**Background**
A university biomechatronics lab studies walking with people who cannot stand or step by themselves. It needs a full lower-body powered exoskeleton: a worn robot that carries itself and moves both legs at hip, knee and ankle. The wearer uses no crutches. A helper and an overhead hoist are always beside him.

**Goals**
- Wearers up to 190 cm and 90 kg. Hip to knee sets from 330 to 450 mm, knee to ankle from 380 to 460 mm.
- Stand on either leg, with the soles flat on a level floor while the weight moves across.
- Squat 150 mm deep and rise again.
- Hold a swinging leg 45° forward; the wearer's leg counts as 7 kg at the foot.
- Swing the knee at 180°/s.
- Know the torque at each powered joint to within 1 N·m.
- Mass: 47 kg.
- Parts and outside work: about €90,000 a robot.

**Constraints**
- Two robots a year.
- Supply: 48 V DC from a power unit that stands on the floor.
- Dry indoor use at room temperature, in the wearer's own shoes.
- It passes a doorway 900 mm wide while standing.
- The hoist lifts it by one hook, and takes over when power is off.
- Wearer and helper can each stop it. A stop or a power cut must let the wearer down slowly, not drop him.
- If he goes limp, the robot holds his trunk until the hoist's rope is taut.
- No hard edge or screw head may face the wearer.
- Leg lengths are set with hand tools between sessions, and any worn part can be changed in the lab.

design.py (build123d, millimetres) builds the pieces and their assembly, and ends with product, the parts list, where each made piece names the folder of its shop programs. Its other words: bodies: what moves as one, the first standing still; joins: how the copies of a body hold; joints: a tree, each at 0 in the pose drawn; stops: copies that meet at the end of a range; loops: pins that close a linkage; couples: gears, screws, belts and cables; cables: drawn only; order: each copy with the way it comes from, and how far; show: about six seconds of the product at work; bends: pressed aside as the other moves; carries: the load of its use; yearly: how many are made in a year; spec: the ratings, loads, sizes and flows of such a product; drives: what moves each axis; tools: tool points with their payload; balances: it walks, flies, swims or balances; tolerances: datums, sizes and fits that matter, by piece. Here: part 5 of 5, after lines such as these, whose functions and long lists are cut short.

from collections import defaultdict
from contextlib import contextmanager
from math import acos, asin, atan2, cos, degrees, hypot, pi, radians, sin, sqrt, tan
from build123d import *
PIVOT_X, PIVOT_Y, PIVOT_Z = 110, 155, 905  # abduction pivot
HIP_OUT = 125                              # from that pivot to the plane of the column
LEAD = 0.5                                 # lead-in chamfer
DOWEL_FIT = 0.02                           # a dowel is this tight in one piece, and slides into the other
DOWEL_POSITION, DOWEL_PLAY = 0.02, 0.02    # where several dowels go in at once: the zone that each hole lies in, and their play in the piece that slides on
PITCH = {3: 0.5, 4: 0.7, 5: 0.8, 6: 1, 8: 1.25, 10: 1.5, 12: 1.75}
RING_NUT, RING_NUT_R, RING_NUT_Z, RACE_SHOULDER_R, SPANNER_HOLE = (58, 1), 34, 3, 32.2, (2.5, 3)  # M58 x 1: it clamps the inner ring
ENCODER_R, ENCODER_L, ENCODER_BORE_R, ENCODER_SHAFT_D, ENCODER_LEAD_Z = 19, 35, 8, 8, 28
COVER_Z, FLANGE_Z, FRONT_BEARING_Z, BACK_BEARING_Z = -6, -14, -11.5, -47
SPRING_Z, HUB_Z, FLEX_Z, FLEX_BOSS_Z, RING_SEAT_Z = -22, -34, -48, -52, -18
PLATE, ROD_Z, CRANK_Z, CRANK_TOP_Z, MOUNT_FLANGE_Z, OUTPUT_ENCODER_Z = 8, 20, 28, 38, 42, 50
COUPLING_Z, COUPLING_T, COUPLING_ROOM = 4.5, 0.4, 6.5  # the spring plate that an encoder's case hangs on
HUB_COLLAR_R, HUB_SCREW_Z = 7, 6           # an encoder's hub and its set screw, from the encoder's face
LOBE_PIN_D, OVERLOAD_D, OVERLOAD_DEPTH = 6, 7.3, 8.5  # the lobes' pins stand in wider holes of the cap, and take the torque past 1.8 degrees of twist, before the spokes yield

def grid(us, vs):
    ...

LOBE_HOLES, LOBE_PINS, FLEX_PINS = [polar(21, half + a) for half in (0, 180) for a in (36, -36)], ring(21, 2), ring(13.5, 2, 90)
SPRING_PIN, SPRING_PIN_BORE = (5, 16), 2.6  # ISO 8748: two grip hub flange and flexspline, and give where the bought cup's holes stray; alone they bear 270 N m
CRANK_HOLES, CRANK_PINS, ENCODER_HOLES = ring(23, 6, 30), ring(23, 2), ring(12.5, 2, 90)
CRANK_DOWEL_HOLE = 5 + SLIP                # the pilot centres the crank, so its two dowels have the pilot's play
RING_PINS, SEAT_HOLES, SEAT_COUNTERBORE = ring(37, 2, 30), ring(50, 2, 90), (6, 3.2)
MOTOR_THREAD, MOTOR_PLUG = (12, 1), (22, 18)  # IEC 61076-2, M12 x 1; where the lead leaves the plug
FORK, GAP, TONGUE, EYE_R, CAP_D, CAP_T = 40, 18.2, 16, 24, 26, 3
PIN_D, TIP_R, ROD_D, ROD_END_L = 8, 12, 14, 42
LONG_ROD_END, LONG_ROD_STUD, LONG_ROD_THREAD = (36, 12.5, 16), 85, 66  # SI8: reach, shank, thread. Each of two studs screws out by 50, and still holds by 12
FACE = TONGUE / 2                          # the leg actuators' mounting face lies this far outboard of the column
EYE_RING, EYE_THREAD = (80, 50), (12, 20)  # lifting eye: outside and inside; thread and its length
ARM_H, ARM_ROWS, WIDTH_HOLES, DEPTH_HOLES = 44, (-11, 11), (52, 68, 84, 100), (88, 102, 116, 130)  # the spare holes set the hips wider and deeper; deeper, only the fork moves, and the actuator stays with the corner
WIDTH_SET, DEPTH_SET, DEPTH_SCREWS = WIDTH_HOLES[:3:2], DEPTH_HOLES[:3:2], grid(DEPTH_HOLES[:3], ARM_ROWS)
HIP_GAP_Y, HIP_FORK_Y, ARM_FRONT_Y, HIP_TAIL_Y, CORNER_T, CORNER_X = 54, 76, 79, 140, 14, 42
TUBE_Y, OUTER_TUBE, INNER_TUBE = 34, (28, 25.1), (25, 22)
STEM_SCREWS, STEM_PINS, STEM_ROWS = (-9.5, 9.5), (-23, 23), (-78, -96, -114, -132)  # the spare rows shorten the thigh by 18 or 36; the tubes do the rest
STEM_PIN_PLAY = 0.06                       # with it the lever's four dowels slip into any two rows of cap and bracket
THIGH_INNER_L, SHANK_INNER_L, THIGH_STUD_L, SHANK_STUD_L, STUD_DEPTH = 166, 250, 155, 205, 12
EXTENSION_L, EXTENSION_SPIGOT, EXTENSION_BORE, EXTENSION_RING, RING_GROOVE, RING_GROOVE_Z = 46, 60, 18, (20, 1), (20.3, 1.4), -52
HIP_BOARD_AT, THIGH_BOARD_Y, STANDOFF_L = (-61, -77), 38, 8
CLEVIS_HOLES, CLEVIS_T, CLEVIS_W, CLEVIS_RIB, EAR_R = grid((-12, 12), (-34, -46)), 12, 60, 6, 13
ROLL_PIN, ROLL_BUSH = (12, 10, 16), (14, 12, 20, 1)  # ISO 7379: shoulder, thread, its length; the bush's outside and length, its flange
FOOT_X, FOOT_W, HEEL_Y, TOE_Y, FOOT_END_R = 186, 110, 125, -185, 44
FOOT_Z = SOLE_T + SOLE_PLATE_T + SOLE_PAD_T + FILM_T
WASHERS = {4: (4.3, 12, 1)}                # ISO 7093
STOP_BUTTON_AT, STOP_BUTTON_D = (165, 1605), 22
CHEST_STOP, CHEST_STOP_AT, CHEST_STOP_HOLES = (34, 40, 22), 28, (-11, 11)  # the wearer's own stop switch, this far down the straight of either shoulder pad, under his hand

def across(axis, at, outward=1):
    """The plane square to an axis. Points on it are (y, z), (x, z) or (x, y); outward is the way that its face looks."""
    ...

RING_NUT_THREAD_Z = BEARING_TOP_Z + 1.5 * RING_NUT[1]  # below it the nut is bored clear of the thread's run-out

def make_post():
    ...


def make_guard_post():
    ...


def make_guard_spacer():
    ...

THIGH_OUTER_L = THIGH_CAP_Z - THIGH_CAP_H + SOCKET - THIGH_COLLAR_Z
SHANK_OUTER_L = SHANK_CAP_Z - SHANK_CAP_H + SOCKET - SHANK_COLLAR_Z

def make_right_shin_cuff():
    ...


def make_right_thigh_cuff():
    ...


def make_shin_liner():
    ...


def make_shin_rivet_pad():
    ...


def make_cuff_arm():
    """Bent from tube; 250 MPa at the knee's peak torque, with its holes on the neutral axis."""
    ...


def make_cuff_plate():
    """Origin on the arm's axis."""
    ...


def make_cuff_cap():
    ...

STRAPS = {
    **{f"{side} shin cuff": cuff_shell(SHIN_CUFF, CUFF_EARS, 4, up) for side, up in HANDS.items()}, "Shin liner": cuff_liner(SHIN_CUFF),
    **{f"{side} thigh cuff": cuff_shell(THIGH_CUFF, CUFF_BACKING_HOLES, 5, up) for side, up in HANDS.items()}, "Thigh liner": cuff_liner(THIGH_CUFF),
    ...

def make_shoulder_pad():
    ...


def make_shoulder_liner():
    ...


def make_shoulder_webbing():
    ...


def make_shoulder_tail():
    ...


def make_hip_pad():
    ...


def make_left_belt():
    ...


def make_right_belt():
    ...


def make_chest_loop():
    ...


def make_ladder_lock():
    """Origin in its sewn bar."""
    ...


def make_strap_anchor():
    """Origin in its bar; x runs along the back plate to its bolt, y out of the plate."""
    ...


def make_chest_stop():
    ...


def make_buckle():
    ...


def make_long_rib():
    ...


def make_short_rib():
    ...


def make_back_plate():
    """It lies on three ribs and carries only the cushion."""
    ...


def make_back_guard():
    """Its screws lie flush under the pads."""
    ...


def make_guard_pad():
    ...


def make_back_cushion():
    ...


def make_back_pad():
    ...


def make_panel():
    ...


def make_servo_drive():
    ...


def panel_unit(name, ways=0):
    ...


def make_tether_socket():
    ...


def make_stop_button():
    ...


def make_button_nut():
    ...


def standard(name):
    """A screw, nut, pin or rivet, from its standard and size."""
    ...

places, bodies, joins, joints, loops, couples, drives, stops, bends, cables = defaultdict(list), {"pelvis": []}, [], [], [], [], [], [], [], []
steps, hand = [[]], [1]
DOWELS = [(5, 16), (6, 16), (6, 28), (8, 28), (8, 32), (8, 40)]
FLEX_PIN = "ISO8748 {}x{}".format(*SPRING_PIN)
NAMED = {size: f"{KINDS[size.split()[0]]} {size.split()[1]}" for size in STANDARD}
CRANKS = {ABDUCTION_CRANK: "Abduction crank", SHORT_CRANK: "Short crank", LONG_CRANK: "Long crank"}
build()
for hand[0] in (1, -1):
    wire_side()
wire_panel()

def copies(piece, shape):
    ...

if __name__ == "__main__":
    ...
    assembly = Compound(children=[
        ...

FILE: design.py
        *copies("Rivet 4x5.5", standard("RIVET 4x5.5")),  # Rivet 4x5.5
        *copies("Shin rivet pad", make_shin_rivet_pad()),  # Shin rivet pad
        *copies("Shin liner", make_shin_liner()),  # Shin liner
        *copies("Cuff plate", make_cuff_plate()),  # Cuff plate
        *copies("Countersunk screw M4x10", standard("ISO10642 M4x10")),  # Countersunk screw M4x10
        *copies("Cuff arm", make_cuff_arm()),  # Cuff arm
        *copies("Cuff cap", make_cuff_cap()),  # Cuff cap
        *copies("Cap screw M5x40", standard("ISO4762 M5x40")),  # Cap screw M5x40
        *copies("Lock nut M5", standard("ISO7040 M5")),  # Lock nut M5
        *copies("Right thigh cuff", make_right_thigh_cuff()),  # Right thigh cuff
        *copies("Right shin cuff", make_right_shin_cuff()),  # Right shin cuff
        *copies("Post", make_post()),  # Post
        *copies("Long rib", make_long_rib()),  # Long rib
        *copies("Short rib", make_short_rib()),  # Short rib
        *copies("Panel", make_panel()),  # Panel
        *copies("Clinch nut M3", standard("CLINCH M3")),  # Clinch nut M3
        *copies("Button screw M6x50", standard("ISO7380 M6x50")),  # Button screw M6x50
        *copies("Servo drive", make_servo_drive()),  # Servo drive
        *copies("Contactor", panel_unit("Contactor")),  # Contactor
        *copies("Precharge relay", panel_unit("Precharge relay")),  # Precharge relay
        *copies("Fuse block", panel_unit("Fuse block", ways=10)),  # Fuse block
        *copies("Converter", panel_unit("Converter")),  # Converter
        *copies("Signal block", panel_unit("Signal block", ways=10)),  # Signal block
        *copies("Control fuse", panel_unit("Control fuse")),  # Control fuse
        *copies("Safety relay", panel_unit("Safety relay")),  # Safety relay
        *copies("Shunt regulator", panel_unit("Shunt regulator", ways=6)),  # Shunt regulator
        *copies("Tether socket", make_tether_socket()),  # Tether socket
        *copies("Stop button", make_stop_button()),  # Stop button
        *copies("Button nut", make_button_nut()),  # Button nut
        *copies("Back plate", make_back_plate()),  # Back plate
        *copies("Guard post", make_guard_post()),  # Guard post
        *copies("Guard spacer", make_guard_spacer()),  # Guard spacer
        *copies("Back guard", make_back_guard()),  # Back guard
        *copies("Guard pad", make_guard_pad()),  # Guard pad
        *copies("Hip pad", make_hip_pad()),  # Hip pad
        *copies("Countersunk screw M6x80", standard("ISO10642 M6x80")),  # Countersunk screw M6x80
        *copies("Back cushion", make_back_cushion()),  # Back cushion
        *copies("Back pad", make_back_pad()),  # Back pad
        *copies("Shoulder pad", make_shoulder_pad()),  # Shoulder pad
        *copies("Shoulder liner", make_shoulder_liner()),  # Shoulder liner
        *copies("Ladder lock", make_ladder_lock()),  # Ladder lock
        *copies("Strap anchor", make_strap_anchor()),  # Strap anchor
        *copies("Button screw M6x16", standard("ISO7380 M6x16")),  # Button screw M6x16
        *copies("Shoulder webbing", make_shoulder_webbing()),  # Shoulder webbing
        *copies("Shoulder tail", make_shoulder_tail()),  # Shoulder tail
        *copies("Chest loop", make_chest_loop()),  # Chest loop
        *copies("Chest stop", make_chest_stop()),  # Chest stop
        *copies("Button screw M4x16", standard("ISO7380 M4x16")),  # Button screw M4x16
        *copies("Buckle", make_buckle()),  # Buckle
        *copies("Left belt", make_left_belt()),  # Left belt
        *copies("Right belt", make_right_belt()),  # Right belt
    ])

ALUMINIUM, BRIGHT, BLACK, BLUE, GREY = "aluminium 6061-T6", "aluminium", "#1d1d1f paint", "#1f93b5 fabric", "#8c897f fabric"
MADE = {
    (ALUMINIUM, BRIGHT): ["Gear housing", "Front cover", "Motor housing", "Rear cover", "Encoder plate", "Rotor clamp", "Hub flange", "Output cap", "Bearing seat", "Ring nut", "Encoder mount", "Abduction crank", "Short crank", "Long crank",
                          "Pelvis beam", "Spine", "Abduction bracket", "Post", "Guard post", "Guard spacer", "Hip tongue", "Hip corner", "Hip bracket", "Thigh cap", "Knee bracket", "Length lock", "Lock jaw", "Knee tongue",
                          "Knee fork", "Ankle bracket", "Ankle tongue", "Ankle fork", "Camber clevis", "Cuff backing", "Cuff plate", "Cuff cap", "Abduction rod", "Hip rod", "Knee rod", "Ankle rod",
                          "Tube extension", "Long rib", "Short rib"],
    (ALUMINIUM, BLACK): ["Thigh clamp", "Calf clamp", "Foot post", "Foot plate"],
    ("structural steel S355", "zinc steel"): ["Cuff arm"],
    ("aluminium 5052-H32", "#2b2725 paint"): ["Back plate", "Back guard", "Panel"],
    ("aluminium 7075-T6", BRIGHT): ["Torsion spring", "Motor shaft", "Sole plate", "Joint hub", "Joint cap", "Deflection shaft", "Hip fork", "Hip lever"],
    ("stainless steel 303", "stainless steel"): ["Joint shaft", "Sole guide"],
    ("alloy steel 42CrMo4", "blackened steel"): ["Lever pin", "Crank pin"],
    (ALUMINIUM, "#3a302b paint"): ["Left thigh cuff", "Right thigh cuff", "Left shin cuff", "Right shin cuff"],
    ("PA12", "white plastic"): ["Board clip", "Thigh board clip"],
    ("FR4", "green"): ["Leg board", "Link board"],
    ("rubber", "black rubber"): ["Sole"],
    ("rubber", "#c9a227 rubber"): ["Sole pad"],
    ("foam", "#1e1e20 foam"): ["Back cushion", "Thigh liner", "Shin liner", "Thigh rivet pad", "Shin rivet pad"],
    ("foam", "#77746c foam"): ["Shoulder liner"],
    ("fabric", "#1e1e20 fabric"): ["Back pad", "Guard pad"],
    ("fabric", GREY): ["Shoulder pad"],  # the pads are spacer fabric
    ("fabric", "#4a4a4c fabric"): ["Hip pad"],
    ("fabric", "black fabric"): [name for name in STRAPS if name.endswith(" strap")] + ["Instep hook strap", "Instep loop strap"],
    ("fabric", BLUE): ["Shoulder webbing", "Shoulder tail", "Chest loop", "Left belt", "Right belt"],
}


def unit(name, grams, finish="steel", material="steel", **more):
    return {"bought": name, "grams": grams, "finish": finish, "material": material, **more}


def thread(male, d, pitch, start, end):
    return {"male": male, "d": d, "pitch": pitch, "from": list(start), "to": list(end)}


THREADS = {"Output cap": [thread(True, *RING_NUT, (0, 0, RING_NUT_Z + LEAD), (0, 0, RING_NUT_THREAD_Z - LEAD))], "Ring nut": [thread(False, *RING_NUT, (0, 0, RING_NUT_Z), (0, 0, RING_NUT_THREAD_Z))]}
GEAR, MOTOR = "strain wave reducer, cup component set, size 25, 100:1", "frameless brushless motor 76 x 15 with Hall sensors, 48 V, 1.25 N m, 4400 rpm"
ENCODER = "absolute encoder 38 mm, 23 bit, multi-turn without a battery, blind hollow shaft, with stator spring coupling, 5 V"
ROD_END, FEMALE_ROD_END, CROSSED_ROLLERS = "rod end M8 male, SA8C, 12.9 kN static", "rod end M8 female, SI8C, 12.9 kN static", "crossed roller bearing, full complement, 60 x 76 x 8"
BOUGHT = {
    "Circular spline": unit(GEAR, 160), "Flexspline": unit(GEAR, 70), "Wave generator": unit(GEAR, 190),  # 420 g a set
    "Stator": unit(MOTOR, 330, "copper"), "Rotor": unit(MOTOR, 70, "blackened steel"),
    "Encoder case": unit(ENCODER, 70, "nickel", "aluminium", threads=[thread(False, 3, PITCH[3], (*p, 0), (*p, COUPLING_Z)) for p in ENCODER_HOLES]),
    "Encoder hub": unit(ENCODER, 10, threads=[thread(False, 3, PITCH[3], (-HUB_COLLAR_R, 0, -HUB_SCREW_Z), (-ENCODER_SHAFT_D / 2, 0, -HUB_SCREW_Z))]),
    "Gear seal": {"bought": "ORING 66x1"}, "Extension ring": {"bought": "ORING {}x{}".format(*EXTENSION_RING)},
    "Output bearing outer ring": unit("ball bearing 6811-2RS C3, 55 x 72 x 9", 52), "Output bearing inner ring": unit("ball bearing 6811-2RS C3, 55 x 72 x 9", 31),
    "Crank bearing outer ring": unit(CROSSED_ROLLERS, 52), "Crank bearing inner ring": unit(CROSSED_ROLLERS, 43),
    "Wave spring": unit("wave spring washer for a 26 mm bearing, 2 high when free, 50 N at 0.8", 0.6, "blackened steel", "spring steel"),
    "Motor socket": unit("hybrid socket M12 x 1, keyed, 3 x 16 A and 5 signal poles", 9, "nickel", "brass", threads=[thread(True, *MOTOR_THREAD, (0, 0, 0), (0, 0, -5)), thread(True, *MOTOR_THREAD, (0, 0, 3), (0, 0, 11))]),
    "Motor plug": unit("hybrid angled plug M12 x 1 with coupling nut, moulded on its lead", 14, "black plastic", "PA6", threads=[thread(False, *MOTOR_THREAD, (0, 0, 4), (0, 0, 11.5))]),
    "Motor bearing outer ring": unit("ball bearing 6808-2RS C3, 40 x 52 x 7", 21), "Motor bearing inner ring": unit("ball bearing 6808-2RS C3, 40 x 52 x 7", 12),
    "Tail bearing outer ring": unit("ball bearing 6803-2RS, 17 x 26 x 5", 4.5), "Tail bearing inner ring": unit("ball bearing 6803-2RS, 17 x 26 x 5", 3),
    "Joint bearing outer ring": unit("needle bearing NA4902 C3, 15 x 28 x 13", 23, "blackened steel"), "Joint bearing inner ring": unit("needle bearing NA4902 C3, 15 x 28 x 13", 13),
    "Thrust washer": unit("plain thrust washer 33 x 43 x 1", 1, "black plastic", "acetal"),
    "Rod end": unit(ROD_END, 26, "zinc steel", threads=[thread(True, 8, PITCH[8], (ROD_END_L - 24, 0, 0), (ROD_END_L, 0, 0))]), "Rod end ball": unit(ROD_END, 4),
    "Female rod end": unit(FEMALE_ROD_END, 34, "zinc steel", threads=[thread(False, 8, PITCH[8], (LONG_ROD_END[0] - LONG_ROD_END[2], 0, 0), (LONG_ROD_END[0], 0, 0))]), "Female rod end ball": unit(FEMALE_ROD_END, 4),
    "Roll pin": unit("shoulder screw ISO 7379, 12 x 60, M10", 78, "blackened steel", threads=[thread(True, ROLL_PIN[1], PITCH[ROLL_PIN[1]], (0, 0, -CLEVIS_W), (0, 0, -CLEVIS_W - ROLL_PIN[2]))]),
    "Roll bush": unit("flanged plain bush 12 x 14 x 12, steel with a PTFE lining", 5),
    "Roll buffer": unit("polyurethane rubber buffer 15 x 20, 90 Shore A", 4, "black rubber", "rubber"),
    **{f"{link} {kind} tube": unit(f"carbon fibre tube {size[0]} x {size[1]}, cut to {length}", round(length * (size[0] ** 2 - size[1] ** 2) * 0.00122), "#1c1d1f plastic", "carbon fibre")
       for link, kind, size, length in (("Thigh", "outer", OUTER_TUBE, THIGH_OUTER_L), ("Thigh", "inner", INNER_TUBE, THIGH_INNER_L), ("Shank", "outer", OUTER_TUBE, SHANK_OUTER_L), ("Shank", "inner", INNER_TUBE, SHANK_INNER_L))},
    "Sole sensor": unit("piezoresistive force sensor 40 x 40, film, 0 to 1000 N, 5 kilohm at full load", 1, "black plastic", "PET"),
    "Sole plug": unit("six-pole connector with its mating half, keyed and latching, in a boot", 4, "#c9a227 plastic", "PA6"),
    "Servo drive": unit("servo drive 70 V, 10 A continuous, 30 A peak, with safe torque off, a relay that shorts the motor, and plug-in terminals", 260, "#30343a paint", "aluminium"),
    "Contactor": unit("two-pole DC contactor 48 V 100 A, coil 48 V with suppressor, with a mirror contact", 250, "black plastic", "PA6"),
    "Precharge relay": unit("two-pole precharge relay 48 V with a resistor of 22 ohm 25 W, a voltage monitor and a mirror contact", 70, "black plastic", "PA6"),
    "Fuse block": unit("distribution block 48 V 100 A with ten fused ways of 15 A", 220, "#6d7074 plastic", "PA6"),
    "Control fuse": unit("fuse holder with a 2 A fuse, 80 V DC", 20, "black plastic", "PA6"),
    "Converter": unit("DC converter 48 V to 12 V 2 A and 5 V 1 A, 30 W", 90, BLACK, "aluminium"),
    "Signal block": unit("signal terminal module with plug-in ways, each with a 1 A resettable fuse", 150, "#3f9a62 plastic", "PA6"),
    "Safety relay": unit("two-channel safety relay 48 V with a reset button and contacts delayed by 0.5 s", 150, "#e3b81c plastic", "PA6"),
    "Shunt regulator": unit("shunt regulator 56 V with its braking resistor, 50 W, 1 kJ a pulse", 220, "#30343a paint", "aluminium"),
    "Chest stop": unit("emergency stop switch in a box with two M4 inserts, latching, two normally closed contacts", 55, "red plastic", "PA6", threads=[thread(False, 4, PITCH[4], (0, v, 0), (0, v, 11)) for v in CHEST_STOP_HOLES]),
    "Tether socket": unit("hybrid socket 52 mm in a surface box, 2 x 100 A and 60 signal poles, keyed", 300, BLACK, "aluminium"),
    "Stop button": unit("emergency stop button 22 mm, latching, two normally closed contacts", 50, "red plastic", "PA6", threads=[thread(True, STOP_BUTTON_D, 1, (0, 0, 0), (0, 0, -28))]),
    "Button nut": unit("ring nut M22x1", 3, "black plastic", "PA6", threads=[thread(False, STOP_BUTTON_D, 1, (0, 0, 0), (0, 0, -6))]),
    "Inertial sensor": unit("inertial measurement unit, 5 V", 35, "#d9731a paint", "aluminium"),
    "Lifting eye": unit("eye bolt M12, wide ring 80 x 50, 340 kg", 330, "zinc steel", threads=[thread(True, EYE_THREAD[0], PITCH[EYE_THREAD[0]], (0, 0, 0), (0, 0, -EYE_THREAD[1]))]),
    "Cable clip": unit("self-adhesive cable clamp 28 x 12, with a snap lid", 2, "black plastic", "PA6"),  # drawn shut, as one piece
    "Cable tie": unit("cable tie 2.5 x 140", 0.4, "white plastic", "PA6"),
    "Ladder lock": unit("steel ladder lock, from 25 to 20 mm webbing, 4 kN", 24, "blackened steel"),
    "Strap anchor": unit("steel bolt-on anchor for 25 mm webbing, hole 6.6, 5 kN", 25, "blackened steel"),
    "Buckle": unit("side-release buckle for 38 mm webbing, with an adjuster at each end", 22, "#1a7f9f plastic", "acetal"),  # drawn shut, as one piece
    **{name: {"bought": size, **({"finish": "blackened steel"} if size.startswith("ISO4762") or size == "ISO7380 M4x10" else {})} for size, name in NAMED.items()},
    **{NAMED[f"ISO7093 M{m}"]: unit(f"wide washer ISO 7093, {bore} x {outside} x {thick}", round(thick * (outside ** 2 - bore ** 2) * 0.00617, 1), "zinc steel") for m, (bore, outside, thick) in WASHERS.items()},
    **{NAMED[f"ISO8734 {d}x{length}"]: unit(f"hardened dowel pin ISO 8734, {d} x {length}", round(length * d ** 2 * 0.00617, 1)) for d, length in DOWELS},
    NAMED[FLEX_PIN]: unit("coiled spring pin ISO 8748, heavy duty, {} x {}".format(*SPRING_PIN), 1.7, "blackened steel", "spring steel"),
    NAMED["ISO10642 M6x80"]: unit("long countersunk socket screw DIN 7991, M6 x 80, grade 10.9", 18, "blackened steel", threads=[thread(True, 6, PITCH[6], (0, 0, -56), (0, 0, -80))]),
    NAMED[f"SPACER 3x{STANDOFF_L}"]: unit(f"nylon spacer 3.2 x 6 x {STANDOFF_L}", 0.2, "white plastic", "PA6"),
}


def dowel_holes(d, axis, at, spots):
    """They are drilled and reamed in one set-up, and lie within DOWEL_POSITION of their places."""
    return [{"at": [round(v, 3) for v in (across(axis, at)[0] * Pos(*spot)).position], "d": d, "size": "H7", "position": DOWEL_POSITION} for spot in spots]


CLOSE_HOLES = {"Hip lever": dowel_holes(PIN_D - DOWEL_FIT, "x", 0, grid(STEM_PINS, STEM_ROWS[:2])),
               "Knee bracket": dowel_holes(PIN_D + STEM_PIN_PLAY, "x", 0, grid(STEM_PINS, STEM_ROWS)),
               "Thigh cap": dowel_holes(PIN_D + STEM_PIN_PLAY, "x", -FACE - PIN_D / 2, grid(STEM_PINS, STEM_ROWS)),
               "Hip tongue": dowel_holes(PIN_D + DOWEL_PLAY, "y", 0, grid(WIDTH_HOLES, (0,))),
               "Hip corner": dowel_holes(PIN_D - DOWEL_FIT, "x", -FACE - CORNER_T / 2, grid(DEPTH_SET, (0,)))
               + dowel_holes(PIN_D - DOWEL_FIT, "y", PIVOT_Y - (TONGUE + CORNER_T) / 2, [(x - HIP_OUT, 0) for x in WIDTH_SET]),
               "Hip fork": dowel_holes(PIN_D + DOWEL_PLAY, "x", 0, grid(DEPTH_HOLES, (0,))),
               "Hip bracket": dowel_holes(PIN_D + DOWEL_PLAY, "x", 0, grid(DEPTH_SET, (0,))),
               "Hub flange": dowel_holes(LOBE_PIN_D - DOWEL_FIT, "z", (HUB_Z + FLEX_Z) / 2, LOBE_PINS),
               "Torsion spring": dowel_holes(5 + DOWEL_PLAY, "z", (HUB_Z + SPRING_Z) / 2, RING_PINS) + dowel_holes(LOBE_PIN_D + DOWEL_PLAY, "z", (HUB_Z + SPRING_Z) / 2, LOBE_PINS),
               "Output cap": dowel_holes(5 - DOWEL_FIT, "z", (SPRING_Z + FLANGE_Z) / 2, RING_PINS) + dowel_holes(5 - DOWEL_FIT, "z", CRANK_Z - 4, CRANK_PINS),
               **{name: dowel_holes(CRANK_DOWEL_HOLE, "z", (CRANK_Z + CRANK_TOP_Z) / 2, CRANK_PINS) for name in CRANKS.values()}}


def both(**angles):
    return {f"{side} {joint.replace('_', ' ')}": angle for joint, angle in angles.items() for side in ("left", "right")}


def stride(swing, stance, hip, knee, ankle):
    return {f"{swing} hip flexion": hip, f"{swing} knee": knee, f"{swing} ankle": ankle, f"{stance} hip flexion": -8, f"{stance} knee": 12, f"{stance} ankle": 4}


product = {
    "name": "Lower-body exoskeleton",
    "yearly": 2,
    "pieces": {**{name: {"folder": name.lower().replace(" ", "_"), "material": material, "finish": finish, **({"threads": THREADS[name]} if name in THREADS else {})}
                  for (material, finish), names in MADE.items() for name in names}, **BOUGHT},
    "bodies": bodies, "joins": joins, "joints": joints, "loops": loops, "couples": couples, "drives": drives, "stops": stops, "bends": bends, "cables": cables,
    "order": steps[0], "tolerances": {name: {"features": features} for name, features in CLOSE_HOLES.items()},
    "balances": True,  # with its wearer and under power; empty or switched off, it hangs from the hoist by its eye
    "show": [{"move": both(hip_flexion=45, knee=70, ankle=25), "seconds": 1.2},
             {"move": both(hip_flexion=8, knee=14, ankle=6, hip_abduction=10, ankle_roll=10), "seconds": 1.2},
             {"move": {**both(hip_abduction=0, ankle_roll=0), **stride("left", "right", 45, 65, 10)}, "seconds": 0.9},
             {"move": stride("left", "right", 25, 10, -10), "seconds": 0.7},
             {"move": stride("right", "left", 45, 65, 10), "seconds": 0.9},
             {"move": stride("right", "left", 25, 10, -10), "seconds": 0.7},
             {"move": both(hip_flexion=0, knee=0, ankle=0), "seconds": 0.7}],
    # The 90 kg wearer stands on the foot plates; a swinging leg of his, 14.5 kg, weighs on the drives like 7 kg at the foot.
    "tools": [{"on": f"Foot plate-{k}", "at": [side * FOOT_X, 0, FOOT_Z + PLATE], "payload_kg": 7} for k, side in ((1, 1), (2, -1))],
    "carries": [{"on": ["Foot plate-1", "Foot plate-2"], "newtons": 900}],
    "spec": {"grams": 47000, "volts": 48},
}
